Subject: frame for 5-inch FPV freestyle quadcopters

We sell kits to freestyle pilots who build their own aircraft. We want a 5-inch FPV drone frame, delivered with the digital video unit fitted, at 1,000 a year. The pilot adds motors, 127 mm propellers, boards, receiver and battery.

Each motor pulls up to 18 N. A battery of up to 250 g rides on top under a 20 mm strap, and an action camera of up to 160 g above the nose. Both see 10 g. The frame with its video unit should weigh no more than 250 g. Without propellers but with antennas on, it must fit a backpack compartment of 240 x 240 x 80 mm.

It lives outdoors, lands on grass and concrete, and gets crashed. A pilot must be able to change a broken arm at the field without taking out the boards, and the flight camera's lens needs protection.

It must accept:
- motors with four M3 holes on a 16 mm circle, bases up to 28 mm
- boards on 30.5 mm (M3) and 20 mm (M2) squares, stacked 14 mm high
- a video transmitter, 33.5 x 33.5 x 13 mm, 10 W, M2 on a 25.5 mm square
- a flight camera 20 mm wide with a 23.3 mm round front and two M2 screws a side, 16 mm apart, tilting from 15 to 40 degrees
- two video antennas on 3 mm stems, at least 45 degrees apart
- an action camera with two 3 mm fingers and an M5 bolt, tilting from level to 40 degrees
- a receiver's crosswise T antenna and a small tilting GPS unit.

We aim for a works cost under 120 dollars without the video unit, with tooling spread over three years. The maker is a small routing, machining and moulding shop. It has no carbon laminate, and its printers can't run flexible filament. If either limits how the frame may be flown, tell us plainly.

The designer's answer:

**What the frame has to bear**

Each motor lifts 18 N at the end of an arm. At 10 g, the 250 g battery presses with 25 N and the 160 g action camera with 16 N. Crashes have no agreed figure; I need one from you, and meanwhile plan for arms to break and be changed. Coordinates below run from the middle of the board stack, x to the right and y forward.

**1. Motor positions: wider than long**

The motors sit at (±87, ±68), a diagonal of 221 mm. Fore and aft, the 127 mm propellers clear each other by 136 - 127 = 9 mm. Each disc passes the top plate by at least 5 mm in plan.

A square X of the same diagonal puts the motors at ±78. Its discs would then reach in to 14.6 mm from the centreline, inside the outline of the camera guards. Moving a square X out to ±87 cures that, but needs a 246 mm diagonal and longer, softer arms.

**2. Four loose arms, not a one-piece X**

A one-piece X has fewer joints, but one broken arm scraps it and everything must come off. Separate arms bored for the stack screws would still mean undoing the boards.

Here each root lies between two 2.5 mm plates and is forked round a stack screw's head. The fork is 6.4 mm wide for a 5.7 mm head. With its two M3 screws out, the arm slides away and the boards stay put. A cross-shaped centre key keeps the plates apart meanwhile and stops each new arm. One arm shape serves all four corners, turned over for the other hand, which saves programs and spares.

**3. Arm section and laminate**

Carbon laminate would be my first choice, but the shop has none. Phenolic laminate is rigid enough to clamp and can be routed there.

- Arm thickness is 5.5 mm and the shank is 9.2 mm wide.
- At the plate's edge the moment is 18 N x 70 mm = 1,260 N mm. The arm is 11.7 mm wide there, so stress is 1,260 / (11.7 x 5.5² / 6) = about 21 MPa.
- With a modulus of 7.5 GPa, the tip rises about 2 mm.

A 4 mm arm would bend over 5 mm. A 7 mm arm would halve the bending, but adds about a quarter to the arms' mass. I stop at 5.5 mm and report the softness below.

**4. A floor in two levels**

The camera's front is 23.3 mm across, and the bay over the middle plate is 23 mm high. The camera therefore stands on the bottom plate, where there is 31 mm. Its rear edge is lowest near 32 degrees, where it clears that plate by about 1.3 mm.

A single floor with 31 mm posts everywhere would lift the roof and antennas by 8 mm, to just over 80 mm, and miss the backpack.

The 23 mm standoffs leave 16.4 mm for boards and grommets between the stack nuts. The strap passes under the top plate between the M3 stack nuts, which are 24 mm apart, with 2.9 mm of height over the boards.

**5. Camera cage**

Two 7075 cheeks hold the camera, guard its lens and act as the front posts of the roof. Each is 5.6 mm thick in front, so an M3 thread has 1.3 mm of wall, and 2.2 mm thick behind. The guards stay ahead of the lens throughout the tilt, though by only about 0.7 mm at its upper edge, and the top of the camera's rim stands up to 1.5 mm proud of them.

The camera's screws run in arc slots whose ends set 10 and 45 degrees. A silicone damper on each side touches the camera on a narrow ring, so it turns by hand with the screws eased. Tightened screw heads lock it.

**6. Cooling the transmitter**

The transmitter sits on a 6061 heat sink in the rear bay. Its fins stand in two windows of the middle plate and stop 0.5 mm short of the underside, so they reach the outside air without touching the ground.

**7. Antennas that lean back**

The antennas are 50 degrees apart and lean back 45 degrees, which puts their tops at about 72 mm. Spread equally but without the lean, they would reach 83 mm and miss the 80 mm limit.

Three soft tail pieces share the two rear standoffs: receiver antenna at the bottom, GPS in the middle, video antennas on top. Together they are 0.2 mm taller than the bay, so the top plate holds them without screws of their own.

**8. Soft pieces and what they cost**

Feet, nose bumper, action camera mount and tail pieces work by stretching and absorbing knocks, so they are TPU 95A. The shop can't print it, so these six kinds are moulded. I estimate 48,000 dollars of moulds, or 16 dollars a frame over 3,000 frames. A printer that runs TPU could avoid most of that and should be priced first. Its lack doesn't limit flying.

TPU creeps under screws. In the bumper, mount and feet, steel sleeves carry the clamping and the TPU is squeezed by only 0.2 mm. Each foot has two, 2 mm long, for the two of its motor's four screws that pass through it. Without them those screws would clamp through 2 mm of TPU and slacken as it creeps, and a motor that works loose can bring the aircraft down on someone. The action camera's bolt, at y = 53, lies between the mount's screw rows at 27.3 and 63.8, so a downward load at the bolt doesn't tip the mount.

**Making**

- Arms, key and three plates: routed phenolic laminate. Plate windows have inside corners of at least 1.1 mm for a 2 mm cutter.
- Cheeks: milled 7075, tapped and anodised. Heat sink: milled 6061, anodised.
- Six standoffs: turned from 7075 bar, 4.6 mm across, tapped M3 at both ends.
- Camera dampers: moulded silicone. Battery pad: die-cut EPDM, self-adhesive.
- Six kinds of soft piece: injection-moulded TPU.
- Bought: video unit, screws, six broaching nuts, sleeves, stack nuts, and the M5 bolt and nut.

**Leads**

The 3 mm camera lead has slack for tilting, then runs along the deck. Its top is 3.1 mm up, under boards that start at 3.7 mm. The supply harness waits in the stack bay with a free plug. Each 1.2 mm antenna lead passes through its holder into the bay.

**Assembly and service**

1. Press the nuts into the middle plate; fit stack screws, heat sink and transmitter.
2. Join bottom plate, key and middle plate with the centre screws, a turn loose.
3. Slide in each arm and fit its outer screw. Fit the standoffs with the inner arm screws and tail screws, then tighten the centre screws.
4. Build the camera cage, set it into the bottom plate, plug in its lead and fit the bumper.
5. Push on the tail pieces, then thread, seat and plug in the antennas.
6. Fit top plate, action camera mount, pad and feet, then press two sleeves up into each foot.

An antenna is changed with the top plate off. An arm needs its two frame screws out and, if it binds, the two centre screws eased, besides moving the motor and foot.

**Check against the brief**

- 18 N a motor: static arm strength met, about 21 MPa against some 100 MPa for phenolic laminate. Fatigue is still to be worked out.
- Freestyle flight: **missed in this laminate**. The arm's stiffness is 18 N / 2 mm = 9 N/mm; with about 40 g at its tip it rings near 75 Hz, which will trouble the flight controller. I estimate that it breaks near 90 N. Use these frames to prove fits and for bench work. For freestyle, buy the laminate pieces in carbon to the same outlines.
- Battery, 25 N: met. At mid-span the top plate sees 25 x 54.6 / 4 = 341 N mm, about 22 MPa across 23 mm of net width, against the same 100 MPa.
- Action camera, 16 N, and its tilt: to be tested with a real camera, since the prongs are soft.
- Mass, 250 g: met by estimate. My first budget was 202 g; the pieces add up to about 223 g.
- Backpack, 240 x 240 x 80 mm: met, 205 x 213 x 72 mm.
- Arm change with the boards in place: met, as the 6.4 mm fork passes the 5.7 mm head.
- Board height, 14 mm: met, 16.4 mm. Strap, 20 mm: met with M3 boards, 24 mm between their nuts; with M2 boards only if their screws end below the strap.
- Motor (16 mm), board (30.5 and 20 mm), transmitter (25.5 mm) and camera (16 mm) patterns: met, drawn as asked. The feet's caps are cut back to a 14.3 mm radius for 28 mm motor bases.
- Camera tilt, 15 to 40 degrees: met, 10 to 45 degrees. Lens protection: guards fitted, but their upper edges must come forward to cover the camera's rim; crashes to be tested.
- Antenna spread, 45 degrees: met, 50 degrees.
- Weather and landings: not shown. Blackened steel rusts and routed laminate edges take up water, so rustproof fasteners and sealed edges must be specified; landings on concrete need trials.
- Receiver antenna and GPS: places provided; fit to be tested with the chosen units.
- Cooling at 10 W: missed in still air, where 10 W / (10 W/m²K x 0.004 m² of case) = 250 K. It needs a fan or less power there; to be tested, above all on the ground without propeller wash.
- 120 dollars: not costed; pieces, labour and tooling, the damper's mould included, must be added up before release. One arm shape, flat routed plates, plain standoffs and one damper for both sides serve it; the moulds work against it.

design.py (build123d, millimetres) builds the pieces and their assembly, and ends with product, the parts list, where each made piece names the folder of its shop programs. Its other words: bodies: what moves as one, the first standing still; joins: how the copies of a body hold; joints: a tree, each at 0 in the pose drawn; holds_by: the pair that keeps a setting, or hand, or load; stops: copies that meet at the end of a range; cables: drawn only; order: each copy with the way it comes from, and how far; show: about six seconds of the product at work; comes_out: pulls right out; carries: the load of its use; yearly: how many are made in a year; spec: the ratings, loads, sizes and flows of such a product; tools: tool points with their payload. Part 1 of 2:

FILE: design.py
"""5-inch FPV freestyle frame, wide X, with its video unit fitted. Nose toward +y, feet on z = 0."""
import math

from build123d import *

# Outlines are lists of corners (x, y, radius); a "half" outline is the right side of a symmetric one, or for the arm its upper side.

# ---- Levels
FOOT_H = 6
FLOOR_T = 2.5  # bottom and middle plate
ARM_T = 5.5
STANDOFF_L = 23
TOP_T = 2
PAD_T = 3
Z_BOTTOM = FOOT_H - FLOOR_T
Z_ARM = FOOT_H
Z_MIDDLE = Z_ARM + ARM_T
Z_DECK = Z_MIDDLE + FLOOR_T
Z_TOP = Z_DECK + STANDOFF_L
Z_ROOF = Z_TOP + TOP_T

# ---- Holes
M3, M2, M5 = 3, 2, 5
M3_HOLE, M2_HOLE = 3.2, 2.2
LEAD_IN = 0.4  # at the mouth of what takes a part, or on the end that enters
THREAD_MOUTH = 3.3  # countersink of the M3 threads
PRESS_NUT_HOLE = 4.2  # broaching nut M3 for laminates, KF2 pattern
CENTRE_HOLE = 3

# ---- Hole patterns
MOTOR = (87, 68)  # 221 diagonal
ARM_ANGLE = 36.5
MOTOR_CIRCLE = 16  # motor face 16 x 16, four M3
STACK, SMALL_STACK = 30.5, 20  # flight stack squares, M3 and M2
VTX_SQUARE, SMALL_VTX_SQUARE = 25.5, 20  # video transmitter squares, M2
VTX_Y = -56.5
OUTER_BOLT = (26.4, 23.4)
INNER_BOLT = (14.7, 27.3)
KEY_BOLT = (10.2, 0)
TAIL_BOLT = (12, -80.5)
CHEEK_X = 14
BROW_BOLT = (CHEEK_X, 63.8)
NOSE_BOLT = (CHEEK_X, 77)

# ---- Centre key: a cross that the four arm roots bear on
KEY_T = ARM_T  # cut from the arms' own sheet, so that the plates clamp all five alike
KEY_LONG, KEY_SHORT, KEY_BAR = 14.5, 13.5, 3.2  # half sizes
KEY_PLAY = 0.1
KEY_HALF = [(KEY_BAR, KEY_SHORT, 2), (KEY_BAR, KEY_BAR, 2.2), (KEY_LONG, KEY_BAR, 2),
            (KEY_LONG, -KEY_BAR, 2), (KEY_BAR, -KEY_BAR, 2.2), (KEY_BAR, -KEY_SHORT, 2)]

# ---- Arm: shank and pad from the motor's axis, x outward; root from the frame's centre
ARM_PAD_HALF = [(-6.5, 9.8, 4), (0, 8.4, 12), (8, 9.7, 3.6), (15.8, 2.2, 3)]
ARM_SHANK_HALF = [(-46, 4.6, 150), (-16.5, 4.6, 18)]
ARM_ROOT = [(19.6, KEY_PLAY, 0.5), (19.9, 3.5, 6), (31.6, 20.3, 20)]
ARM_HEEL = [(24, 29.8, 8), (12, 33, 4.5), (4.8, 21.5, 6)]  # between the plates
FORK_W = 6.4  # the root is forked round the stack screws' heads: with its two screws out, an arm slides out
SEAT, FORK_RUN = KEY_BAR + KEY_PLAY, FORK_W / math.sqrt(2)
ARM_FORK = [(SEAT, SEAT + FORK_RUN, 0.6), (STACK / 2, STACK / 2 + FORK_RUN, 3), (STACK / 2 + FORK_RUN, STACK / 2, 3), (SEAT + FORK_RUN, SEAT, 0.6)]
ARM_SEAT = [(SEAT, 14, 6), *ARM_FORK, (KEY_LONG + KEY_PLAY, SEAT, 1.6), (KEY_LONG + KEY_PLAY, KEY_PLAY, 1)]
SHAFT_SLOT = (7, 6)
TIP_HOLE_X, TIP_HOLE = 9.5, 4

# ---- Plates
CLAMP_SIDE = [(33.6, 23, 7), (17.6, 0, 9), (33.6, -23, 7)]
CLAMP_END = [(29.5, -29.5, 4), (21.5, -29.5, 12), (12, -33, 4.5), (3.2, -19.3, 4)]
BOTTOM_NOSE = [(0, 79, 18), (12.5, 84.4, 3), (17.5, 80, 3), (17, 44, 32), (30, 28, 4)]
BOTTOM_HALF = BOTTOM_NOSE + CLAMP_SIDE + CLAMP_END
STACK_WINDOW = [(5.8, 5.8, 1.3), (12, 6.3, 3), (19.8, 15.3, 3), (15.3, 19.8, 3), (6.3, 12, 3)]
DROP_WINDOW_HALF = [(0, 30.5, 1.1), (3.6, 18, 4), (1.8, 14, 1.5)]
TIE_SLOTS = [((8.1, 32.4), (8.1, 34.4)), ((20.5, 32), (17.9, 36.7))]
TIE_SLOT = 2.2
TAB_Y, TAB_L, TAB_PLAY = 44.8, 4.6, 0.15
MIDDLE_TAIL = [(29.5, -30, 4), (17, -32, 9), (15.6, -40.5, 8), (16.4, -44.5, 5), (14.2, -50, 12), (14.2, -62.5, 12),
               (16.5, -69.3, 5), (15.4, -74.5, 10), (16.2, -84.7, 3.8), (9.5, -84.7, 3), (3.2, -72.5, 4)]
MIDDLE_HALF = [(x, -y, r) for x, y, r in CLAMP_END[::-1]] + CLAMP_SIDE + MIDDLE_TAIL
VENT = [(3.2, 11.5, 1.1), (10.3, 4.3, 1.1), (10.3, -4.3, 1.1), (3.2, -11.5, 1.1)]  # from the transmitter's centre
LEAD_SLOT_Y, LEAD_SLOT_L = -39.5, 4.2
DECK_HOLE = (7.3, -32)
TOP_HALF = [(0, 60.2, 15), (13.5, 68.6, 4), (19, 65.5, 4), (14.6, 46, 55), (19.6, 27.3, 8), (16.2, 0, 160), (19.4, -28.5, 5),
            (13.4, -41, 30), (15.9, -84.4, 3.8), (9.3, -84.4, 3), (3, -69, 4)]
LEAF_WINDOW = [(8.8, 12, 1.1), (9, -9, 30), (3.2, -25.5, 1.3), (2.4, -8, 25)]
DIAMOND_HALF = [(0, -27.5, 1.2), (3.6, -37.5, 4), (0, -55, 1.1)]
PAD_HALF = [(0, 11, 3), (8, 20.5, 2), (13, 14, 3), (13.5, -4, 30), (15.2, -17, 3), (10.3, -25, 3), (10.6, -45, 15), (4, -62.5, 4)]

# ---- Camera and its cage: side outlines are (y, z, radius)
PIVOT = (62.6, 19.8)
TILT, TILT_LOW, TILT_HIGH = 30, 10, 45
TILT_MID = (TILT_LOW + TILT_HIGH) / 2
CAMERA_W, CAMERA_SCREWS = 20, 16  # O4 Pro camera: 25.5 x 20 x 23.3, two M2 a side, 16 apart
CAMERA_BACK, CAMERA_SHOULDER, CAMERA_FRONT = 9.5, 3.5, 15
CAMERA_H, CAMERA_BEVEL = 21, 2.8
BEZEL_D, BEZEL_CHAMFER, LENS_D, LENS_RISE, LENS_SEAT, LENS_RING = 23.3, 0.7, 15, 1, 1.5, 0.4
CAMERA_TAP = 3.5
CHEEK_IN, WEB_T, GUARD_T = 11.2, 2.2, 5.6
CHEEK_CHAMFER = 1
TAB_X, TAB_SLOT = CHEEK_IN + WEB_T / 2, WEB_T + 2 * TAB_PLAY
GUARD_FRONT = [(67.8, Z_TOP, 0), (79, 29.3, 3), (83.3, 15.5, 3), (80.5, Z_ARM, 0)]
CHEEK_REAR = [(52, Z_ARM, 0), (58.2, 14, 1.6), (55.3, 16.2, 1.6), (TAB_Y + TAB_L / 2, 5.5, 1.6), (TAB_Y + TAB_L / 2, Z_BOTTOM + 0.2, 0.4),
              (TAB_Y - TAB_L / 2, Z_BOTTOM + 0.2, 0.4), (TAB_Y - TAB_L / 2, 8, 2), (54.2, 32, 2), (52.5, Z_TOP, 0)]
WEB_EDGE = [(49, Z_TOP + 3.5, 0), (60.5, 30, 2), (66.5, 30, 2), (77.5, 22.5, 1.7), (73.8, 18.5, 2), (73.8, 0, 0)]
GUARD_SLOT, GUARD_GROOVE = ((67.8, 32.4), (75.5, 26.8)), ((73, 21.8), (86, 14.4))
GROOVE_W, GROOVE_DEPTH = 2.2, 1.2
WEB_SLOTS = [((51.4, 18.2), (51.8, 19), 4.6), ((45.9, 9.8), (47.5, 12.8), 2.8), ((59.8, 15.3), (61, 14), M2_HOLE)]
BROW_THREAD, NOSE_THREAD = 4.8, 7
TAP_DRILL, TAP_RUN_OUT = 2.5, 0.9  # M3
DAMPER_D, DAMPER_PLAY = 21, 0.1
DAMPER_T = CHEEK_IN - CAMERA_W / 2 - DAMPER_PLAY
BEAD_D, BEAD_W, BEAD_SQUEEZE = 11, 0.8, 0.1  # with its screws eased, the camera drags on this ring alone
BOSS_L, BOSS_W, BOSS_HOLES, BOSS_HOLE = 5.5, 6.4, 4.3, 1.8

# ---- Video transmitter (O4 Pro pattern) and heat sink
VTX_W, VTX_H, VTX_R, VTX_BOSS_H, VTX_TAP = 33.5, 13, 3, 2, 5
VTX_CHAMFER, VTX_NOTCH, VTX_NOTCH_H, VTX_FOOT_D, VTX_SOLE = 0.8, 13, 2.5, 5.2, (22, 20)
VTX_RIB_PITCH, VTX_RIB_GAP = 1.7, 0.8
UNDER_RIBS, TOP_RIBS, SIDE_RIBS, SIDE_RIBS_Z, SIDE_RIBS_H = 11, 7, 16, 8.3, 4.5
CARD_SLOT, CARD_Z = (6, 12, 1.3), 4.3  # microSD
PANEL, PANEL_Z = (0.8, 26, 3.6), 9
SEAM, SEAM_Z = 0.3, 11.4  # between cover and case
USB_MOUTH, USB_TONGUE, USB_AT, USB_DEPTH = (8.4, 2.6), (6.6, 0.7), (1, 4.8), 6  # USB-C receptacle
PORTS_Z, SOCKET_X, LEAD_X, COAX_X = 8, 5, -5, 3
PLUG, PLUG_IN, PLUG_KEY, PLUG_GRIP = (7, 5, 2.8), 3.5, 0.6, 0.05  # JST SH, six ways
CAMERA_PLUG = (8, 5, 3.4)  # micro-coaxial, 26 ways
COAX_WELL, COAX_Y = (12, 6, 2), -13.5  # both antenna sockets stand in a well of the cover, open upward and to the rear
COAX_SOCKET, COAX_PLUG, COAX_BARREL = (1.5, 0.9), (2, 1.4), (1.4, 3)  # MHF4: across, and high or long
LOOSE_PLUG_Y = -9  # where the harness waits for the flight controller
LEAD_D, HARNESS_D, COAX_D = 3, 2.2, 1.2
LEAD_BOW, Z_LEAD = (3, 34), Z_DECK + LEAD_D / 2 + 0.1  # slack for the tilt, then along the deck under the builder's boards
SINK_T, FIN_H, FIN_PLAY = 1.5, 2, 0.3
SINK_HALF = [(15.3, 15.3, 2.5), (15.3, 10, 3), (12.5, 6.5, 3), (12.5, -6.5, 3), (15.3, -10, 3), (15.3, -15.3, 2.5)]
FIN_GAP, FIN_GAPS_X, FIN_BAR = 1.6, (5.4, 8), 1
Z_VTX = Z_DECK + SINK_T
VTX_FRONT, Z_WELL = VTX_Y + VTX_W / 2, Z_VTX + VTX_H - COAX_WELL[2]

# ---- Standoffs
STANDOFF_D, STANDOFF_THREAD, STANDOFF_CHAMFER = 4.6, 8, 0.2  # tapped M3 from both ends

# ---- Soft pieces, TPU 95A
PLAY = 0.3
GRIP = 0.1  # how much smaller a soft seat is drawn than what it is stretched over
SQUEEZE = 0.2  # how far a screw head or the top plate presses into it
SPACER_D, NOSE_SPACER_L, MOUNT_SPACER_L, FOOT_SPACER_L = 4.5, 1.5, 4, 2  # steel sleeves carry the frame and motor screws' load past the TPU
FOOT_SOLE = [(-3, 2.4, 1.5), (2.2, 8.6, 3), (7.4, 10.4, 3.6), (13.6, 2.4, 3)]
FOOT_WAIST = [(-3, 2.6, 1.5), (2, 10.4, 1), (8.7, 11.4, 4.6), (17.5, 2.8, 3)]
FOOT_CROWN = [(-3, 2.6, 1.5), (2, 10, 1), (8.5, 10.9, 4.6), (16.9, 2.6, 3)]
FOOT_WALL_X, FOOT_CAP_T, FOOT_CAP_W, FOOT_CAP_RAMP = 2.2, 1.4, 12.4, 45
MOTOR_BASE_D = 28  # the widest base of a 2207 or 2306 motor: the cap is cut back to clear it and to strip off its mould
FOOT_BORE, Z_FOOT_HEAD, FOOT_TIP_HOLE = 6, FOOT_H - FOOT_SPACER_L, 4.6
BUMPER_HALF = [(0, 81.2, 17), (12, 88, 2.5), (19.5, 81, 2.5), (19.5, 70, 1.5), (9.5, 70.8, 6), (0, 79, 8)]
BUMPER_H, BUMPER_RAMP, BUMPER_CHAMFER, BUMPER_CREST = 8.7, (70, 80), (2, 0.7), (1.2, 0.5)
BUMPER_BORE, Z_NOSE_HEAD = 6.2, Z_BOTTOM - NOSE_SPACER_L
MOUNT_T, MOUNT_CHAMFER = 3.6, (2, 1)
MOUNT_BOSS, Z_MOUNT_HEAD = (8.4, 7.2), Z_ROOF + MOUNT_SPACER_L  # a cone under each screw head: across its foot and its top
MOUNT_BOLTS = [BROW_BOLT, INNER_BOLT]
MOUNT_HALF = [(0, 61.2, 16), *TOP_HALF[1:4], (19.5, 29.5, 8), (19.3, 22.5, 4.4), (10.5, 22.5, 3.4), (6, 34, 6)]
CLEVIS = (53, 49.8)
PRONG_R, PRONG_T, PRONG_GAP, CLEVIS_W = 7.5, 3, 3.2, 19  # takes GoPro fingers: 3 thick, 3.2 apart, R7.5, M5
CLEVIS_HOLE, CLEVIS_FILLET, FILLET_L, PRONG_CHAMFER = 5.4, 2, 12, 0.8
CLEVIS_BACK, HEEL_ANGLE, CREST_ANGLE = 37, 52, -25  # the prongs' rear foot, and where their straight flanks meet the round
SHIELD = [(63.4, Z_ROOF), (61.8, 54)]  # the leaning front wall: its foot and its top
SHIELD_STEPS, STEP_W, STEP_DEPTH = 3, 0.8, 0.9
INSERT_FLANGE, INSERT_FLANGE_T = 11.2, 1.2
INSERT_AF, INSERT_L = 7, 6.5  # a hexagon shank, which can't turn in the TPU
INSERT_BOSS_D, INSERT_BOSS = 11.6, 2.2
INSERT_X = -CLEVIS_W / 2 - INSERT_BOSS
SLEEVE_D, SLEEVE_BORE = 7.6, STANDOFF_D - GRIP
RX_T, GPS_H = 3.6, 11.4
HOLDER_H = STANDOFF_L - RX_T - GPS_H + SQUEEZE  # the top plate presses the three tail pieces together
Z_GPS = Z_DECK + RX_T
Z_HOLDER = Z_GPS + GPS_H
RX_HALF = [(0, -81.5, 2), (7, -76.7, 3), (15.7, -76.7, 3.8), (16.8, -92, 5), (16.8, -99, 0), (11.8, -99, 0), (11.8, -91, 5), (8.5, -85.3, 3)]
LOOP_X, LOOP_W = 11.8, 5
LOOP = [(-92.5, Z_GPS, 0), (-99.4, Z_GPS, 0.8), (-101.7, 15.2, 2), (-104.4, 9.8, 3), (-102, 6.3, 2), (-97, 6.3, 1), (-92.5, Z_DECK, 0)]
LOOP_HOLES = [((-100.3, 9.9), 4.4), ((-97, 14.2), 2)]
RX_CHANNEL = (7, 1.6, 35)  # width, height, flank angle
GPS_HALF = [(0, -89, 0), (3.5, -89, 3), (9.5, -80.5, 0), (14.9, -82.8, 0), (7.5, -91.8, 3), (3, -92.3, 0), (3, -95.5, 0), (0, -95.5, 0)]
GPS_PRONG = [(-94, Z_HOLDER, 0), (-101.5, Z_HOLDER, 2), (-103.8, 26.5, 2), (-103.8, 23, 2), (-100.5, Z_GPS, 1.5), (-94, Z_GPS, 0)]
GPS_PRONG_T, GPS_HOLE_AT, GPS_HOLE = 4, (-99.7, 24), 2.4
WALL_Y = -86.5
CREST_HALF = [(0, WALL_Y, 0), (12.4, WALL_Y, 0), (9, -91.4, 3), (0, -93.6, 10)]  # behind the top plate the wall rises flush with it
CREST_CHAMFER = 0.6
HOLDER_HALF = [CREST_HALF[0], (6, WALL_Y, 3), (9.5, -80.5, 0), (15, -82.7, 0), *CREST_HALF[1:]]
ANTENNA_ROOT = (7.4, -90.1, Z_TOP)
ANTENNA_LEAN, ANTENNA_SPLAY = 45, 25
TUBE_D, TUBE_START, TUBE_L, TUBE_LIP = 6.2, -1.5, 11.7, 6.6
STEM_GRIP = 0.2  # the tube is stretched this much over the stem, which a thumb pushes in
SLIT, TUBE_SLIT_START, WALL_SLIT = 1.2, 4, (1.2, 8.4)
SOCKET_ROOT = (0, -92, 35)
SOCKET_D, SOCKET_BORE, SOCKET_L, SOCKET_FLARE, SOCKET_SEAT = 7.6, 4.8, 10.8, 9, -3
WEB_REACH, HOLDER_WEB_T, WEB_NOTCH_X, WEB_NOTCH_R = 5.8, 2.4, 5.3, 1.3
LEAD_WAY, LEAD_WAY_L = 2.5, 7  # from each seat through the wall into the bay; it passes the lead's plug

# ---- Antenna, along its axis from the tube's root
STEM_D, STEM_START = 3, -3
ANTENNA_PROFILE = [(STEM_D / 2 - LEAD_IN / 2, STEM_START), (STEM_D / 2, STEM_START + LEAD_IN), (STEM_D / 2, 31.3), (2.7, 31.3), (2.7, 33.3),
                   (5.7, 33.3), (6.3, 33.9), (6.85, 36.9), (6.6, 37.1), (6.85, 37.3), (6.2, 47.8), (5.5, 48.5)]
FLUTES, FLUTE_R, FLUTE_W, FLUTE_L = 4, 5.7, 1.4, 9.5

# ---- Fasteners
STACK_SCREW_L = 25
NYLON_NUT_Z = {-1: 27, 1: 30}  # left and right: parked on the stack screws until the boards go on
PRESS_NUT_D, PRESS_NUT_H, PRESS_NUT_SHANK = 5.56, 1.5, 1.5
CLEVIS_BOLT_L, CLEVIS_TURNS = 20, 7


# ---------------------------------------------------------------- sketch helpers
def whole(half):
    """The right half of an outline, and its mirror image."""
    return half + [(-x, y, r) for x, y, r in half[::-1] if x]


def lengthwise(half):
    """An outline that is symmetric about x, from its upper half."""
    return half + [(x, -y, r) for x, y, r in half[::-1]]


def pair(point):
    return [(point[0], point[1]), (-point[0], point[1])]


def four(point):
    return pair(point) + pair((point[0], -point[1]))


def square(side, y=0):
    return [(x, y + dy) for x, dy in four((side / 2, side / 2))]


def outline(corners):
    """The face inside straight edges that meet in rounded corners."""
    turns = []
    for before, (x, y, r), after in zip(corners[-1:] + corners[:-1], corners, corners[1:] + corners[:1]):
        at = Vector(x, y)
        a, b = (Vector(*before[:2]) - at).normalized(), (Vector(*after[:2]) - at).normalized()
        half = math.acos(max(-1, min(1, a.dot(b)))) / 2
        run = r / math.tan(half)
        turns.append((at + a * run, at + (a + b).normalized() * (r / math.sin(half) - r), at + b * run) if r else (at, at, at))
    with BuildSketch() as sketch:
        with BuildLine():
            for (start, middle, end), following in zip(turns, turns[1:] + turns[:1]):
                if start != end:
                    ThreePointArc(start, middle, end)
                Line(end, following[0])
        make_face()
    return sketch.face()


def slot(start, end, width):
    """A round-ended slot between two centres."""
    run = Vector(*end) - Vector(*start)
    with BuildSketch() as sketch:
        with Locations(Vector(*start) + run / 2):
            SlotCenterToCenter(run.length, width, rotation=math.degrees(math.atan2(run.Y, run.X)))
    return sketch.face()


def on_arm(x, y):
    """A point of the frame, as seen from the front right motor along its arm."""
    point = Vector(x - MOTOR[0], y - MOTOR[1]).rotate(Axis.Z, -ARM_ANGLE)
    return point.X, point.Y


def flipped(corners, sx, sy):
    return [(sx * x, sy * y, r) for x, y, r in corners]


def tilt_slots(middle):
    """The two arcs that the camera's screws run in, about the origin."""
    sweep = TILT_HIGH - TILT_LOW
    with BuildSketch() as sketch:
        for side in (90, -90):
            with BuildLine(mode=Mode.PRIVATE) as path:
                CenterArc((0, 0), CAMERA_SCREWS / 2, middle + side - sweep / 2, sweep)
            SlotArc(path.edge(), M2_HOLE)
    return sketch.sketch


def boss_outline(angle):
    return slot((0, 0), (BOSS_L * math.cos(math.radians(angle)), BOSS_L * math.sin(math.radians(angle))), BOSS_W)


def antenna_plane(side):
    """Origin at the root of an antenna tube, z along it."""
    splay, lean = math.radians(ANTENNA_SPLAY), math.radians(ANTENNA_LEAN)
    way = (side * math.sin(splay), -math.cos(splay) * math.sin(lean), math.cos(splay) * math.cos(lean))
    return Plane((side * ANTENNA_ROOT[0], *ANTENNA_ROOT[1:]), x_dir=(0, math.cos(lean), math.sin(lean)), z_dir=way)


def socket_plane():
    """Origin at the root of the middle socket, z along it."""
    lean = math.radians(ANTENNA_LEAN)
    return Plane(SOCKET_ROOT, x_dir=(0, math.cos(lean), math.sin(lean)), z_dir=(0, -math.sin(lean), math.cos(lean)))


def mount_bolts():
    return [at for bolt in MOUNT_BOLTS for at in pair(bolt)]


ON_END = (Align.CENTER, Align.CENTER, Align.MIN)
MOTOR_HOLES = square(MOTOR_CIRCLE / math.sqrt(2))
FOOT_HOLES = [hole for hole in MOTOR_HOLES if hole[0] > 0]  # the two motor screws that pass through a foot
QUADRANTS = [(1, 1), (-1, 1), (1, -1), (-1, -1)]


# ---------------------------------------------------------------- laminate
def arm_outline():
    root = lambda corners: [(*on_arm(x, y), r) for x, y, r in corners]
    return lengthwise(ARM_SHANK_HALF + ARM_PAD_HALF) + root(ARM_ROOT[::-1] + ARM_SEAT[::-1] + ARM_HEEL[::-1])


def make_arm():
    """One shape for all four corners: the other hand is the same arm turned over."""
    with BuildPart() as arm:
        with BuildSketch():
            add(outline(arm_outline()))
            SlotOverall(*SHAFT_SLOT, mode=Mode.SUBTRACT)
        extrude(amount=ARM_T)
        with Locations(*MOTOR_HOLES, on_arm(*OUTER_BOLT), on_arm(*INNER_BOLT)):
            Hole(M3_HOLE / 2)
        with Locations((TIP_HOLE_X, 0)):
            Hole(TIP_HOLE / 2)
    return arm.part


def make_bottom_plate():
    with BuildPart() as plate:
        with BuildSketch():
            add(outline(whole(BOTTOM_HALF)))
            add(outline(whole(DROP_WINDOW_HALF)), mode=Mode.SUBTRACT)
            for sx, sy in QUADRANTS:
                add(outline(flipped(STACK_WINDOW, sx, sy)), mode=Mode.SUBTRACT)
            for start, end in TIE_SLOTS:
                for a, b in zip(pair(start), pair(end)):
                    add(slot(a, b, TIE_SLOT), mode=Mode.SUBTRACT)
            with Locations(*pair((TAB_X, TAB_Y))):
                SlotCenterToCenter(TAB_L, TAB_SLOT, rotation=90, mode=Mode.SUBTRACT)
        extrude(amount=FLOOR_T)
        mouths = plate.faces().sort_by(Axis.Z)[-1].inner_wires().sort_by(Axis.Y)[-2:]  # the two slots for the cheeks' tabs
        chamfer(mouths.edges(), LEAD_IN)
        with Locations(*four(OUTER_BOLT), *four(INNER_BOLT), *pair(KEY_BOLT), *pair(NOSE_BOLT)):
            Hole(M3_HOLE / 2)
        Hole(CENTRE_HOLE / 2)
    return plate.part


def make_middle_plate():
    with BuildPart() as plate:
        with BuildSketch():
            add(outline(whole(MIDDLE_HALF)))
            with Locations((0, VTX_Y)):
                for side in (1, -1):
                    add(outline(flipped(VENT, side, 1)), mode=Mode.SUBTRACT)
            with Locations((0, LEAD_SLOT_Y)):
                SlotOverall(LEAD_SLOT_L, TIE_SLOT, mode=Mode.SUBTRACT)
        extrude(amount=FLOOR_T)
        with Locations(*four(INNER_BOLT), *square(STACK), *pair(TAIL_BOLT)):
            Hole(M3_HOLE / 2)
        with Locations(*square(SMALL_STACK), *square(VTX_SQUARE, VTX_Y), *square(SMALL_VTX_SQUARE, VTX_Y), *pair(DECK_HOLE)):
            Hole(M2_HOLE / 2)
        with Locations(*four(OUTER_BOLT), *pair(KEY_BOLT)):
            Hole(PRESS_NUT_HOLE / 2)
    return plate.part


def roof_windows():
    return [whole(DIAMOND_HALF), LEAF_WINDOW, flipped(LEAF_WINDOW, -1, 1)]


def make_top_plate():
    with BuildPart() as plate:
        with BuildSketch():
            add(outline(whole(TOP_HALF)))
            for window in roof_windows():
                add(outline(window), mode=Mode.SUBTRACT)
        extrude(amount=TOP_T)
        with Locations(*pair(BROW_BOLT), *four(INNER_BOLT), *pair(TAIL_BOLT)):
            Hole(M3_HOLE / 2)
    return plate.part


def make_centre_key():
    with BuildPart() as key:
        with BuildSketch():
            add(outline(whole(KEY_HALF)))
        extrude(amount=KEY_T)
        with Locations(*pair(KEY_BOLT)):
            Hole(M3_HOLE / 2)
        Hole(CENTRE_HOLE / 2)
    return key.part


# ---------------------------------------------------------------- aluminium
def tapped_hole(depth):
    """A blind M3 thread with a countersunk mouth, from z = 0 downward."""
    with BuildPart() as hole:
        with BuildSketch(Plane.XZ):
            Polygon((0, 0), (THREAD_MOUTH / 2, 0), (M3 / 2, (M3 - THREAD_MOUTH) / 2), (M3 / 2, -depth), (TAP_DRILL / 2, -depth),
                    (TAP_DRILL / 2, -depth - TAP_RUN_OUT), (0, -depth - TAP_RUN_OUT), align=None)
        revolve(axis=Axis.Z)
    return hole.part


def guard_edge():
    """The cheek's front edge, run on past its top and its foot."""
    (a, b), (c, d) = GUARD_FRONT[:2], GUARD_FRONT[-2:]
    beyond = lambda near, end: (1.5 * end[0] - 0.5 * near[0], 1.5 * end[1] - 0.5 * near[1], 0)
    return [beyond(b, a), b, c, beyond(c, d)]


def web_pocket():
    return WEB_EDGE + [(35, WEB_EDGE[-1][1], 0), (35, WEB_EDGE[0][1], 0)]


def cheek_windows():
    """Everything that is cut through the web, in (y, z)."""
    with BuildSketch() as windows:
        with Locations(PIVOT):
            add(tilt_slots(TILT_MID))
            add(boss_outline(TILT_MID))
        for start, end, width in WEB_SLOTS:
            add(slot(start, end, width))
    return windows.sketch


def make_right_cheek():
    """Camera side plate: a thick guard in front, a thin web behind with a tab into the bottom plate."""
    inner, outer = Plane.YZ.offset(CHEEK_IN), Plane.YZ.offset(CHEEK_IN + GUARD_T)
    edge = guard_edge()
    with BuildPart() as cheek:
        with BuildSketch(inner):
            add(outline(edge + [(30, edge[-1][1], 0), (30, edge[0][1], 0)]))
        extrude(amount=GUARD_T)
        sides = cheek.faces().sort_by(Axis.X)
        chamfer(sides[0].edges() + sides[-1].edges(), CHEEK_CHAMFER)
        with BuildSketch(inner):
            add(outline([(GUARD_FRONT[0][0] + 25, Z_TOP, 0), (GUARD_FRONT[0][0] + 25, Z_ARM, 0)] + CHEEK_REAR))
        extrude(amount=GUARD_T, mode=Mode.INTERSECT)
        with BuildSketch(outer):
            add(outline(web_pocket()))
        extrude(amount=WEB_T - GUARD_T, mode=Mode.SUBTRACT)
        with BuildSketch(outer):
            add(slot(*GUARD_GROOVE, GROOVE_W))
        extrude(amount=-GROOVE_DEPTH, mode=Mode.SUBTRACT)
        with BuildSketch(outer):
            add(slot(*GUARD_SLOT, GROOVE_W))
        extrude(amount=-GUARD_T, mode=Mode.SUBTRACT)
        with BuildSketch(inner):
            add(cheek_windows())
        extrude(amount=WEB_T, mode=Mode.SUBTRACT)
        with Locations((*BROW_BOLT, Z_TOP)):
            add(tapped_hole(BROW_THREAD), mode=Mode.SUBTRACT)
        with Locations(from_below(NOSE_BOLT, Z_ARM)):
            add(tapped_hole(NOSE_THREAD), mode=Mode.SUBTRACT)
    return cheek.part


def make_left_cheek():
    with BuildPart() as cheek:
        add(make_right_cheek())
        mirror(about=Plane.YZ, mode=Mode.REPLACE)
    return cheek.part


def fin_field():
    """The two finned pads that stand in the vents of the middle plate."""
    with BuildSketch() as pads:
        for side in (1, -1):
            add(outline(flipped(VENT, side, 1)))
        offset(amount=-FIN_PLAY)
    return pads.sketch


def fin_gaps():
    """Centre lines of the grooves between the fins; each runs out at its far end."""
    start = FIN_BAR / 2 + FIN_GAP / 2
    return [((sx * x, sy * start), (sx * x, sy * VENT[0][1])) for x in FIN_GAPS_X for sx, sy in QUADRANTS]


def make_heat_sink():
    with BuildPart() as sink:
        with BuildSketch():
            add(outline(whole(SINK_HALF)))
        extrude(amount=SINK_T)
        with BuildSketch():
            add(fin_field())
            for start, end in fin_gaps():
                add(slot(start, end, FIN_GAP), mode=Mode.SUBTRACT)
        extrude(amount=-FIN_H)
        with Locations(*square(VTX_SQUARE)):
            Hole(M2_HOLE / 2)
    return sink.part


def make_standoff():
    with BuildPart() as post:
        with BuildSketch():
            Circle(STANDOFF_D / 2)
        extrude(amount=STANDOFF_L)
        chamfer(post.edges().filter_by(GeomType.CIRCLE), STANDOFF_CHAMFER)
        with Locations((0, 0, STANDOFF_L), Location((0, 0, 0), (180, 0, 0))):
            add(tapped_hole(STANDOFF_THREAD), mode=Mode.SUBTRACT)
    return post.part


# ---------------------------------------------------------------- rubber
def make_camera_damper():
    """Silicone liner between cheek and camera; its boss fills the cheek's window and takes single-screw cameras."""
    with BuildPart() as damper:
        with BuildSketch():
            Circle(DAMPER_D / 2)
            add(tilt_slots(0), mode=Mode.SUBTRACT)
        extrude(amount=-DAMPER_T)
        with BuildSketch(Plane.XY.offset(-DAMPER_T)):
            Circle((BEAD_D + BEAD_W) / 2)
            Circle((BEAD_D - BEAD_W) / 2, mode=Mode.SUBTRACT)
        extrude(amount=-DAMPER_PLAY - BEAD_SQUEEZE)
        with BuildSketch():
            add(boss_outline(0))
        extrude(amount=WEB_T)
        chamfer(damper.edges().group_by(Axis.Z)[-1], LEAD_IN)
        with Locations((0, 0), (BOSS_HOLES, 0)):
            Hole(BOSS_HOLE / 2)
    return damper.part


def make_battery_pad():
    with BuildPart() as pad:
        with BuildSketch():
            add(outline(whole(PAD_HALF)))
            for window in roof_windows():
                add(outline(window), mode=Mode.SUBTRACT)
        extrude(amount=PAD_T)
    return pad.part


# ---------------------------------------------------------------- TPU
def make_motor_foot():
    """Stretched over the arm's tip: its walls close in behind the pad's lobes, and its cap lies on the tip. In flight two motor screws clamp it."""
    wall_top = Z_MIDDLE - PLAY
    with BuildPart() as foot:
        for z, half in ((0, FOOT_SOLE), (FOOT_H, FOOT_WAIST), (Z_MIDDLE, FOOT_WAIST), (Z_MIDDLE + FOOT_CAP_T, FOOT_CROWN)):
            with BuildSketch(Plane.XY.offset(z)):
                add(outline(lengthwise(half)))
        loft(ruled=True)
        with BuildSketch(Plane.XY.offset(FOOT_H)):
            add(outline(lengthwise([(-12, 9, 0)] + ARM_PAD_HALF)))
            offset(amount=-GRIP / 2)
            with Locations((FOOT_WALL_X, 0)):
                Rectangle(20, 30, align=(Align.MAX, Align.CENTER))
        extrude(amount=ARM_T, mode=Mode.SUBTRACT)
        with Locations((0, 0, wall_top)):  # the motor's seat: nothing stands above the pad here
            Cylinder(MOTOR_BASE_D / 2 + PLAY, 2 * FOOT_CAP_T, align=ON_END, mode=Mode.SUBTRACT)
        with BuildSketch(Plane.YZ):  # the cap ramps down to the walls
            with Locations((0, wall_top)):
                Rectangle(MOTOR_BASE_D, 2 * FOOT_CAP_T, align=(Align.CENTER, Align.MIN))
                Trapezoid(FOOT_CAP_W, 2 * FOOT_CAP_T, FOOT_CAP_RAMP, align=(Align.CENTER, Align.MIN), mode=Mode.SUBTRACT)
        extrude(amount=MOTOR_BASE_D, mode=Mode.SUBTRACT)
        with Locations(Plane.XY.reverse()):
            with Locations(*FOOT_HOLES):
                CounterBoreHole((SPACER_D - GRIP) / 2, FOOT_BORE / 2, Z_FOOT_HEAD - SQUEEZE, FOOT_H)
            with Locations((TIP_HOLE_X, 0)):
                Hole(FOOT_TIP_HOLE / 2, FOOT_H)
            Hole(CENTRE_HOLE / 2, FOOT_H)
    return foot.part


def make_nose_bumper():
    """A skid under the bottom plate's nose, with a rim round its edge."""
    with BuildPart() as bumper:
        with BuildSketch():
            add(outline(whole(BUMPER_HALF)))
        extrude(amount=BUMPER_H)
        for end, sizes in ((0, BUMPER_CHAMFER), (-1, BUMPER_CREST)):
            face = bumper.faces().sort_by(Axis.Z)[end]
            chamfer(face.edges(), *sizes[::-1], reference=face)
        with BuildSketch(Plane.XY.offset(Z_BOTTOM)):
            add(outline(whole(BOTTOM_HALF)))
            offset(amount=PLAY)
        extrude(amount=BUMPER_H, mode=Mode.SUBTRACT)
        with BuildSketch(Plane.YZ):
            Polygon((BUMPER_RAMP[0], Z_ARM), (BUMPER_RAMP[1], BUMPER_H), (BUMPER_RAMP[0], BUMPER_H), align=None)
        extrude(amount=25, both=True, mode=Mode.SUBTRACT)
        with Locations(*[from_below(hole, 0) for hole in pair(NOSE_BOLT)]):
            CounterBoreHole((SPACER_D - GRIP) / 2, BUMPER_BORE / 2, Z_NOSE_HEAD - SQUEEZE, Z_BOTTOM)
    return bumper.part


def insert_room():
    """The hexagon pocket for the clevis nut, with its lead-in, and the bolt's hole; from the boss's face along x."""
    mouth, flats = Plane.YZ.offset(INSERT_X), (INSERT_AF - GRIP) / 2
    with BuildPart() as room:
        for depth, size in ((0, flats + LEAD_IN), (LEAD_IN, flats), (-INSERT_X - PRONG_T, flats)):
            with BuildSketch(mouth.offset(depth)):
                with Locations(CLEVIS):
                    RegularPolygon(size, 6, major_radius=False)
        loft(ruled=True)
        with BuildSketch(mouth):
            with Locations(CLEVIS):
                Circle(CLEVIS_HOLE / 2)
        extrude(amount=CLEVIS_W + INSERT_BOSS)
    return room.part


def make_action_camera_mount():
    """Three-prong clevis behind a leaning shield, on a base that shares the four front screws."""
    base_top, side, reach = Z_ROOF + MOUNT_T, CLEVIS_W / 2, PRONG_R + PLAY
    foot, brow = SHIELD
    lean = (foot[0] - brow[0]) / (brow[1] - foot[1])
    with BuildPart() as mount:
        with BuildSketch(Plane.YZ):
            with Locations(CLEVIS):
                Circle(PRONG_R)
            heel = Vector(CLEVIS) + Vector(0, PRONG_R).rotate(Axis.Z, HEEL_ANGLE)
            crest = Vector(CLEVIS) + Vector(0, PRONG_R).rotate(Axis.Z, CREST_ANGLE)
            Polygon((CLEVIS_BACK, Z_ROOF), foot, brow, crest, heel, align=None)
        extrude(amount=side, both=True)
        flanks = mount.faces().filter_by(Axis.X).edges()
        chamfer(flanks.filter_by_position(Axis.Z, base_top, 2 * CLEVIS[1]), PRONG_CHAMFER)
        with BuildSketch(Plane.YZ.offset(PRONG_T / 2), Plane.YZ.offset(-PRONG_T / 2 - PRONG_GAP)):
            with Locations((CLEVIS[0] - PRONG_R, CLEVIS[1])):
                SlotCenterToCenter(2 * PRONG_R, 2 * reach)
            with Locations(CLEVIS):  # open straight upward: the camera tilts from level to 45 degrees
                Rectangle(2 * reach, 2 * reach, align=(Align.CENTER, Align.MIN))
        gaps = extrude(amount=PRONG_GAP, mode=Mode.SUBTRACT)
        mouths = [edge for edge in mount.edges().filter_by(GeomType.CIRCLE) if abs(edge.radius - PRONG_R) < 0.01 and abs(edge.center().X) < side - 2]
        chamfer(mouths, LEAD_IN)
        for step in range(1, SHIELD_STEPS + 1):
            y = foot[0] - step * STEP_DEPTH
            inner = side - (SHIELD_STEPS + 1 - step) * STEP_W
            with BuildSketch(Plane.YZ.offset(inner), Plane.YZ.offset(-inner - side)):
                Polygon((y, Z_ROOF), (y + 10, Z_ROOF), (y + 10, Z_ROOF + 20), (y - 20 * lean, Z_ROOF + 20), align=None)
            extrude(amount=side, mode=Mode.SUBTRACT)
        with BuildSketch(Plane.XY.offset(Z_ROOF)):
            add(outline(whole(MOUNT_HALF)))
        base = extrude(amount=MOUNT_T, mode=Mode.PRIVATE)
        top = base.faces().sort_by(Axis.Z)[-1]
        add(base.chamfer(*MOUNT_CHAMFER[::-1], top.edges(), top).cut(gaps))
        with BuildSketch(Plane.XZ.offset(-CLEVIS[0])):
            with Locations(*pair((side, base_top))):
                Rectangle(2 * CLEVIS_FILLET, CLEVIS_FILLET, align=(Align.CENTER, Align.MIN))
            with Locations(*pair((side + CLEVIS_FILLET, base_top + CLEVIS_FILLET))):
                Circle(CLEVIS_FILLET, mode=Mode.SUBTRACT)
        extrude(amount=FILLET_L / 2, both=True)
        with Locations(Plane((INSERT_X, *CLEVIS), z_dir=(1, 0, 0))):
            Cylinder(INSERT_BOSS_D / 2, INSERT_BOSS + 1, align=ON_END)
        add(insert_room(), mode=Mode.SUBTRACT)
        with Locations(*[(*at, Z_ROOF) for at in mount_bolts()]):
            Cone(MOUNT_BOSS[0] / 2, MOUNT_BOSS[1] / 2, MOUNT_SPACER_L + SQUEEZE, align=ON_END)
        with Locations(*[(*at, Z_MOUNT_HEAD + SQUEEZE) for at in mount_bolts()]):
            CounterSinkHole((SPACER_D - GRIP) / 2, (SPACER_D - GRIP) / 2 + LEAD_IN, MOUNT_SPACER_L + SQUEEZE, 90)
    return mount.part


def sleeved(half):
    """A tail piece's plan: its wall, and a sleeve round each rear standoff."""
    with BuildSketch() as plan:
        add(outline(whole(half)))
        with Locations(*pair(TAIL_BOLT)):
            Circle(SLEEVE_D / 2)
    return plan.sketch


def sleeve_bores(z, height):
    """The two bores that are stretched over the rear standoffs, with a lead-in below."""
    with BuildPart() as bores:
        with Locations(*[(*at, z) for at in pair(TAIL_BOLT)]):
            Cylinder(SLEEVE_BORE / 2, height, align=ON_END)
            Cone(SLEEVE_BORE / 2 + LEAD_IN, SLEEVE_BORE / 2, LEAD_IN, align=ON_END)
    return bores.part


def make_receiver_antenna_holder():
    """Two loops for a crosswise T antenna, and a channel underneath for its lead."""
    with BuildPart() as holder:
        with BuildSketch(Plane.XY.offset(Z_DECK)):
            add(outline(whole(RX_HALF)))
        extrude(amount=RX_T)
        add(sleeve_bores(Z_DECK, RX_T), mode=Mode.SUBTRACT)
        with BuildSketch(Plane.YZ.offset(LOOP_X), Plane.YZ.offset(-LOOP_X - LOOP_W)):
            add(outline(LOOP))
        extrude(amount=LOOP_W)
        with BuildSketch(Plane.YZ):
            for at, d in LOOP_HOLES:
                with Locations(at):
                    Circle(d / 2)
        extrude(amount=LOOP_X + LOOP_W, both=True, mode=Mode.SUBTRACT)
        with BuildSketch(Plane.XZ.offset(-TAIL_BOLT[1])):
            with Locations((0, Z_DECK)):
                Trapezoid(*RX_CHANNEL, align=(Align.CENTER, Align.MIN))
        extrude(amount=SLEEVE_D, both=True, mode=Mode.SUBTRACT)
    return holder.part


def make_gps_holder():
    """A V-shaped wall with one prong for a tilting GPS case."""
    with BuildPart() as holder:
        with BuildSketch(Plane.XY.offset(Z_GPS)):
            add(sleeved(GPS_HALF))
        extrude(amount=GPS_H)
        add(sleeve_bores(Z_GPS, GPS_H), mode=Mode.SUBTRACT)
        with BuildSketch(Plane.YZ):
            add(outline(GPS_PRONG))
            with Locations(GPS_HOLE_AT):
                Circle(GPS_HOLE / 2, mode=Mode.SUBTRACT)
        extrude(amount=GPS_PRONG_T / 2, both=True)
    return holder.part


def stem_room(bore, seat, mouth):
    """Along z: a way for the lead, a seat, and a bore with a lead-in."""
    with BuildPart() as room:
        with BuildSketch(Plane.XZ):
            Polygon((0, seat - LEAD_WAY_L), (LEAD_WAY / 2, seat - LEAD_WAY_L), (LEAD_WAY / 2, seat), (bore / 2, seat), (bore / 2, mouth - 2 * LEAD_IN),
                    (bore / 2 + LEAD_IN, mouth), (0, mouth), align=None)
        revolve(axis=Axis.Z)
    return room.part


def tube_room():
    """Inside a side tube: it grips the stem all round at its root, and is slit underneath from there to its mouth."""
    with BuildPart() as room:
        add(stem_room(STEM_D - STEM_GRIP, STEM_START, TUBE_L))
        with Locations((0, 0, TUBE_SLIT_START)):
            Box(TUBE_LIP / 2 + PLAY, SLIT, TUBE_L - TUBE_SLIT_START, align=(Align.MAX, Align.CENTER, Align.MIN))
    return room.part


def socket_room():
    """Inside the middle socket: slit underneath for all its free length, and on top for its outer half."""
    with BuildPart() as room:
        add(stem_room(SOCKET_BORE, SOCKET_SEAT, SOCKET_L))
        for start, side in ((TUBE_SLIT_START / 2, Align.MAX), (SOCKET_L / 2, Align.MIN)):
            with Locations((0, 0, start)):
                Box(SOCKET_FLARE / 2 + PLAY, SLIT, SOCKET_L - start, align=(side, Align.CENTER, Align.MIN))
    return room.part


def make_antenna_holder():
    """Two tubes in a V that grip the antennas' stems, and between them a flared socket for a single antenna."""
    socket, tubes = socket_plane(), [antenna_plane(1), antenna_plane(-1)]
    web_tip = ANTENNA_ROOT[0] + WEB_REACH * math.tan(math.radians(ANTENNA_SPLAY))
    with BuildPart() as holder:
        with BuildSketch(Plane.XY.offset(Z_HOLDER)):
            add(outline(whole(CREST_HALF)))
        extrude(amount=Z_ROOF - Z_HOLDER)
        chamfer(holder.edges().group_by(Axis.Z)[-1], CREST_CHAMFER)
        with BuildSketch(Plane.XY.offset(Z_HOLDER)):
            add(sleeved(HOLDER_HALF))
        extrude(amount=HOLDER_H)
        add(sleeve_bores(Z_HOLDER, HOLDER_H), mode=Mode.SUBTRACT)
        with Locations(*[tube.offset(TUBE_START) for tube in tubes]):
            Cylinder(TUBE_D / 2, TUBE_L - TUBE_START, align=ON_END)
        with Locations(*[tube.offset(TUBE_L - 1) for tube in tubes]):
            Cylinder(TUBE_LIP / 2, 1, align=ON_END)
        with Locations(socket.offset(SOCKET_SEAT)):
            Cylinder(SOCKET_D / 2, SOCKET_L - SOCKET_SEAT, align=ON_END)
        with Locations(socket.offset(SOCKET_L - 2)):
            Cone(SOCKET_D / 2, SOCKET_FLARE / 2, 1.2, align=ON_END)
        with Locations(socket.offset(SOCKET_L - 0.8)):
            Cylinder(SOCKET_FLARE / 2, 0.8, align=ON_END)
        with BuildSketch(Plane(SOCKET_ROOT, x_dir=(-1, 0, 0), z_dir=socket.x_dir)):
            Polygon(*pair((ANTENNA_ROOT[0], -1))[::-1], *pair((web_tip, WEB_REACH)), align=None)
            with Locations(*pair((WEB_NOTCH_X, WEB_REACH))):
                Circle(WEB_NOTCH_R, mode=Mode.SUBTRACT)
        extrude(amount=HOLDER_WEB_T)
        with Locations(*tubes):
            add(tube_room(), mode=Mode.SUBTRACT)
        with Locations(socket):
            add(socket_room(), mode=Mode.SUBTRACT)
        with Locations((0, WALL_Y, Z_ROOF)):  # a slit down the wall's front, into the way of the single antenna's lead
            Box(SLIT, 2 * WALL_SLIT[0], WALL_SLIT[1], align=(Align.CENTER, Align.CENTER, Align.MAX), mode=Mode.SUBTRACT)
    return holder.part


# ---------------------------------------------------------------- video unit, bought
def make_camera():
    """Origin on the tilt axis, looking along +y."""
    with BuildPart() as camera:
        with BuildSketch(Plane.XZ.offset(CAMERA_BACK)):
            RectangleRounded(CAMERA_W, CAMERA_H, 1)
        extrude(amount=-CAMERA_BACK - CAMERA_SHOULDER)
        with BuildSketch(Plane.YZ):
            with Locations(*[(-CAMERA_BACK, side * CAMERA_H / 2) for side in (1, -1)]):
                RegularPolygon(CAMERA_BEVEL, 4)
        extrude(amount=CAMERA_W, both=True, mode=Mode.SUBTRACT)
        with BuildSketch(Plane.XZ.offset(-CAMERA_SHOULDER)):
            Circle(BEZEL_D / 2)
            Rectangle(CAMERA_W, BEZEL_D + 1, mode=Mode.INTERSECT)
        extrude(amount=CAMERA_SHOULDER - CAMERA_FRONT)
        chamfer(camera.faces().sort_by(Axis.Y)[-1].edges(), BEZEL_CHAMFER)
        with Locations(Plane.XZ.offset(-CAMERA_FRONT).reverse()):
            CounterSinkHole(LENS_D / 2, LENS_D / 2 + LENS_RING, LENS_SEAT, 90)
        with Locations(Plane.YZ.offset(CAMERA_W / 2), Plane.YZ.offset(-CAMERA_W / 2).reverse()):
            with Locations((0, CAMERA_SCREWS / 2), (0, -CAMERA_SCREWS / 2)):
                Hole(M2 / 2, CAMERA_TAP)
    return camera.part


def make_camera_lens():
    with BuildPart() as lens:
        with BuildSketch():
            with BuildLine():
                Polyline((0, CAMERA_FRONT + LENS_RISE), (0, CAMERA_FRONT - LENS_SEAT), (LENS_D / 2, CAMERA_FRONT - LENS_SEAT), (LENS_D / 2, CAMERA_FRONT - 0.4))
                TangentArc((0, CAMERA_FRONT + LENS_RISE), (LENS_D / 2, CAMERA_FRONT - 0.4), tangent=(1, 0))
            make_face()
        revolve(axis=Axis.Y)
    return lens.part


def make_video_transmitter():
    """Origin in the middle of its underside. Ribs and card slot on the right, USB-C on the left, supply and camera sockets in front, antenna sockets behind."""
    half = VTX_W / 2
    with BuildPart() as unit:
        with BuildSketch(Plane.XY.offset(VTX_BOSS_H)):
            RectangleRounded(VTX_W, VTX_W, VTX_R)
        extrude(amount=VTX_H - VTX_BOSS_H)
        chamfer(unit.faces().sort_by(Axis.Z)[-1].edges(), VTX_CHAMFER)
        with BuildSketch(Plane.XY.offset(SEAM_Z)):
            Rectangle(2 * VTX_W, 2 * VTX_W)
            RectangleRounded(VTX_W - 2 * SEAM, VTX_W - 2 * SEAM, VTX_R - SEAM, mode=Mode.SUBTRACT)
        extrude(amount=SEAM, mode=Mode.SUBTRACT)
        with BuildSketch(Plane.XY.offset(VTX_BOSS_H)):  # the lower shell is cut back round its four feet
            with Locations(*square(VTX_W)):
                RectangleRounded(VTX_NOTCH, VTX_NOTCH, 2)
        extrude(amount=VTX_NOTCH_H, mode=Mode.SUBTRACT)
        with BuildSketch():
            Rectangle(*VTX_SOLE)  # lies on the heat sink
            with Locations(*square(VTX_SQUARE)):
                Circle(VTX_FOOT_D / 2)
        extrude(amount=VTX_BOSS_H + VTX_NOTCH_H)
        with GridLocations(VTX_W - 5, VTX_RIB_PITCH, 2, UNDER_RIBS):
            Box(6, VTX_RIB_GAP, 2 * VTX_BOSS_H + 1.4, mode=Mode.SUBTRACT)
        with Locations((half, 0, SIDE_RIBS_Z)):
            with GridLocations(0, VTX_RIB_PITCH, 1, SIDE_RIBS):
                Box(1, VTX_RIB_GAP, SIDE_RIBS_H, mode=Mode.SUBTRACT)
        with Locations((0, 0, VTX_H)):
            with GridLocations(2 * VTX_RIB_PITCH, 0, TOP_RIBS, 1):
                Box(VTX_RIB_PITCH, VTX_SOLE[1], 1, mode=Mode.SUBTRACT)
        with Locations((half, 0, CARD_Z)):
            Box(*CARD_SLOT, mode=Mode.SUBTRACT)
        with Locations((-half, 0, PANEL_Z)):
            Box(*PANEL, mode=Mode.SUBTRACT)
        with BuildSketch(Plane.YZ.offset(-half)):
            with Locations(USB_AT):
                SlotOverall(*USB_MOUTH)
                Rectangle(*USB_TONGUE, mode=Mode.SUBTRACT)
        extrude(amount=USB_DEPTH, mode=Mode.SUBTRACT)
        for x, (width, *rest) in ((SOCKET_X, PLUG), (LEAD_X, CAMERA_PLUG)):
            with Locations((x, half - PLUG_IN, PORTS_Z)):
                add(plug_body(width - PLUG_GRIP, *rest), mode=Mode.SUBTRACT)
        with Locations((0, -half, VTX_H)):
            Box(*COAX_WELL, align=(Align.CENTER, Align.MIN, Align.MAX), mode=Mode.SUBTRACT)
        with Locations(*[(*at, VTX_H - COAX_WELL[2]) for at in pair((COAX_X, COAX_Y))]):
            Cylinder(COAX_SOCKET[0] / 2, COAX_SOCKET[1], align=ON_END)
        with Locations(Plane.XY.reverse()):
            with Locations(*square(VTX_SQUARE)):
                Hole(M2 / 2, VTX_TAP)
    return unit.part


def plug_body(width, length, height):
    """Keyed by its two bevelled edges; origin at its nose."""
    with BuildPart() as plug:
        Box(width, length, height, align=(Align.CENTER, Align.MIN, Align.CENTER))
        chamfer(plug.edges().filter_by(Axis.Y).group_by(Axis.Z)[-1], PLUG_KEY)
    return plug.part


def make_supply_plug():
    return plug_body(*PLUG)


def make_camera_plug():
    return plug_body(*CAMERA_PLUG)


def make_antenna_plug():
    """Pressed down onto its socket; the lead leaves toward -y."""
    across, high = COAX_PLUG
    with BuildPart() as plug:
        Cylinder(across / 2, high, align=ON_END)
        Box(*COAX_BARREL, high, align=(Align.CENTER, Align.MAX, Align.MIN))
        Cylinder((COAX_SOCKET[0] - PLUG_GRIP) / 2, COAX_SOCKET[1], align=ON_END, mode=Mode.SUBTRACT)
    return plug.part


def make_video_antenna():
    top = ANTENNA_PROFILE[-1][1]
    with BuildPart() as antenna:
        with BuildSketch(Plane.XZ):
            Polygon((0, STEM_START), *ANTENNA_PROFILE, (0, top), align=None)
        revolve(axis=Axis.Z)
        with Locations((0, 0, top)):
            with PolarLocations(FLUTE_R, FLUTES):
                Box(2, FLUTE_W, FLUTE_L, align=(Align.MIN, Align.CENTER, Align.MAX), mode=Mode.SUBTRACT)
    return antenna.part

# ---------------------------------------------------------------- fasteners, bought
def screw(d, length, head, key, depth):
    """head: the head's profile (r, z) from its rim to its top; key and depth: its hexagon socket."""
    top, tip = head[-1][1], 0.12 * d
    with BuildPart() as body:
        with BuildSketch(Plane.XZ):
            with BuildLine():
                Polyline((0, top), (0, -length), (d / 2 - tip, -length), (d / 2, tip - length), (d / 2, 0), *head[:-1])
                SagittaArc(head[-2], head[-1], -0.11 * math.dist(head[-2], head[-1]))
                Line(head[-1], (0, top))
            make_face()
        revolve(axis=Axis.Z)
        with BuildSketch(Plane.XY.offset(top)):
            RegularPolygon(key / 2, 6, major_radius=False)
        extrude(amount=-depth, mode=Mode.SUBTRACT)
    return body.part


def button_screw(length):
    return screw(M3, length, [(2.85, 0), (2.85, 0.25), (1.25, 1.65)], 2, 1.1)


def cap_screw(length):
    return screw(M2, length, [(1.9, 0), (1.9, 1.8), (1.7, 2)], 1.5, 1.1)


def make_plate_screw():
    return button_screw(8)


def make_nose_screw():
    return button_screw(10)


def make_outer_arm_screw():
    return button_screw(12)


def make_centre_screw():
    return button_screw(12)


def make_inner_arm_screw():
    return button_screw(16)


def make_stack_screw():
    return button_screw(STACK_SCREW_L)


def make_mount_screw():
    return screw(M3, 10, [(3.45, 0), (3.45, 0.3), (1.3, 1.9)], 2, 1.1)


def make_camera_screw():
    return cap_screw(6)


def make_transmitter_screw():
    return cap_screw(8)


def make_clevis_bolt():
    return screw(M5, CLEVIS_BOLT_L, [(4.25, 0), (4.25, 3.1), (3.85, 3.5)], 3, 2.7)


def ring(profile, bore):
    """A turned nut from its outer profile (r, z)."""
    with BuildPart() as nut:
        with BuildSketch(Plane.XZ):
            Polygon((bore / 2, profile[0][1]), *profile, (bore / 2, profile[-1][1]), align=None)
        revolve(axis=Axis.Z)
    return nut.part


def make_press_nut():
    # Its knurl, 4.7 across, cuts into the hole; the shank is drawn smooth at the hole's size
    shank = PRESS_NUT_HOLE / 2
    return ring([(shank - PLAY, -PRESS_NUT_SHANK), (shank, PLAY - PRESS_NUT_SHANK), (shank, 0), (PRESS_NUT_D / 2, 0), (PRESS_NUT_D / 2, PRESS_NUT_H)], M3)


def spacer(length):
    rim, edge = SPACER_D / 2, GRIP
    return ring([(rim - edge, 0), (rim, edge), (rim, length - edge), (rim - edge, length)], M3_HOLE)


def make_nose_sleeve():
    return spacer(NOSE_SPACER_L)


def make_foot_sleeve():
    return spacer(FOOT_SPACER_L)


def make_mount_sleeve():
    return spacer(MOUNT_SPACER_L)


def make_clevis_nut():
    """The bolt draws its flange onto the boss."""
    rim = INSERT_FLANGE / 2
    with BuildPart() as nut:
        with BuildSketch():
            RegularPolygon(INSERT_AF / 2, 6, major_radius=False, rotation=90)
            Circle(M5 / 2, mode=Mode.SUBTRACT)
        extrude(amount=-INSERT_L)
        add(ring([(rim, 0), (rim, INSERT_FLANGE_T - LEAD_IN), (rim - LEAD_IN, INSERT_FLANGE_T)], M5))
    return nut.part


def hexagon_nut(height):
    with BuildPart() as nut:
        with BuildSketch():
            RegularPolygon(2.75, 6, major_radius=False)
        extrude(amount=height)
        add(ring([(2.75, 0), (3.3, 0.35), (3.3, height - 0.35), (2.75, height)], M3), mode=Mode.INTERSECT)
    return nut.part


def make_nylon_nut():
    return hexagon_nut(2.4)


def make_flange_nut():
    with BuildPart() as nut:
        add(hexagon_nut(3.7))
        add(ring([(3.8, 0), (3.8, 0.7), (2.6, 1.4)], M3))
    return nut.part


# ---------------------------------------------------------------- places
def from_below(point, z):
    return Location((*point, z), (180, 0, 0))


def motor_place(sx, sy, z):
    return Location((sx * MOTOR[0], sy * MOTOR[1], z), (0, 0, math.degrees(math.atan2(sy * math.sin(math.radians(ARM_ANGLE)), sx * math.cos(math.radians(ARM_ANGLE))))))


def arm_place(sx, sy):
    return motor_place(sx, sy, Z_ARM) if sx == sy else motor_place(sx, sy, Z_MIDDLE) * Rot(180, 0, 0)


CAMERA_PLACE = Location((0, *PIVOT), (TILT, 0, 0))
SIDES = (1, -1)

if __name__ == "__main__":
    arm, foot, standoff, damper, antenna = make_arm(), make_motor_foot(), make_standoff(), make_camera_damper(), make_video_antenna()
    plate_screw, outer_screw, inner_screw, stack_screw = make_plate_screw(), make_outer_arm_screw(), make_inner_arm_screw(), make_stack_screw()
    nose_screw, mount_screw, camera_screw, vtx_screw = make_nose_screw(), make_mount_screw(), make_camera_screw(), make_transmitter_screw()
    press_nut, flange_nut, nylon_nut, plug = make_press_nut(), make_flange_nut(), make_nylon_nut(), make_supply_plug()
    centre_screw, nose_sleeve, mount_sleeve, antenna_plug = make_centre_screw(), make_nose_sleeve(), make_mount_sleeve(), make_antenna_plug()
    foot_sleeve = make_foot_sleeve()
    assembly = Compound(children=[
        Location((0, 0, Z_BOTTOM)) * make_bottom_plate(),  # Bottom plate-1
        Location((0, 0, Z_ARM)) * make_centre_key(),  # Centre key-1
        *[arm_place(sx, sy) * arm for sx, sy in QUADRANTS],  # Arm
        *[motor_place(sx, sy, 0) * foot for sx, sy in QUADRANTS],  # Motor foot
        Location((0, 0, Z_MIDDLE)) * make_middle_plate(),  # Middle plate-1
        *[Location((*at, Z_DECK)) * standoff for at in four(INNER_BOLT) + pair(TAIL_BOLT)],  # Standoff
        Location((0, 0, Z_TOP)) * make_top_plate(),  # Top plate-1
        Location((0, 0, Z_ROOF)) * make_battery_pad(),  # Battery pad-1
        Location() * make_right_cheek(),  # Right cheek-1
        Location() * make_left_cheek(),  # Left cheek-1
        *[Location((side * CHEEK_IN, *PIVOT), (TILT_MID, 0, 0)) * Rot(0, side * 90, 90) * damper for side in SIDES],  # Camera damper
        CAMERA_PLACE * make_camera(),  # Camera-1
        CAMERA_PLACE * make_camera_lens(),  # Camera lens-1
        Location() * make_nose_bumper(),  # Nose bumper-1
        Location() * make_action_camera_mount(),  # Action camera mount-1
        Location((0, VTX_Y, Z_DECK)) * make_heat_sink(),  # Heat sink-1
        Location((0, VTX_Y, Z_VTX)) * make_video_transmitter(),  # Video transmitter-1
        Location((SOCKET_X, VTX_FRONT - PLUG_IN, Z_VTX + PORTS_Z)) * plug,  # Supply plug-1
        Location((SOCKET_X, LOOSE_PLUG_Y, Z_DECK + PLUG[2] / 2), (0, 0, 180)) * plug,  # Supply plug-2
        Location((LEAD_X, VTX_FRONT - PLUG_IN, Z_VTX + PORTS_Z)) * make_camera_plug(),  # Camera plug-1
        *[Location((*at, Z_WELL)) * antenna_plug for at in pair((COAX_X, VTX_Y + COAX_Y))],  # Antenna plug
        Location() * make_receiver_antenna_holder(),  # Receiver antenna holder-1
        Location() * make_gps_holder(),  # GPS holder-1
        Location() * make_antenna_holder(),  # Antenna holder-1
        *[antenna_plane(side).location * antenna for side in SIDES],  # Video antenna
        *[Location((*at, Z_DECK)) * press_nut for at in four(OUTER_BOLT) + pair(KEY_BOLT)],  # Press nut
        *[from_below(at, Z_BOTTOM) * outer_screw for at in four(OUTER_BOLT)],  # Outer arm screw, thread lock
        *[from_below(at, Z_BOTTOM) * inner_screw for at in four(INNER_BOLT)],  # Inner arm screw, thread lock
        *[from_below(at, Z_BOTTOM) * centre_screw for at in pair(KEY_BOLT)],  # Centre screw, thread lock
        *[from_below(at, Z_MIDDLE) * plate_screw for at in pair(TAIL_BOLT)],  # Plate screw, thread lock
        *[Location((*at, Z_ROOF)) * plate_screw for at in four(INNER_BOLT)[2:] + pair(TAIL_BOLT)],  # Plate screw, thread lock
        *[Location((*at, Z_NOSE_HEAD)) * nose_sleeve for at in pair(NOSE_BOLT)],  # Nose sleeve
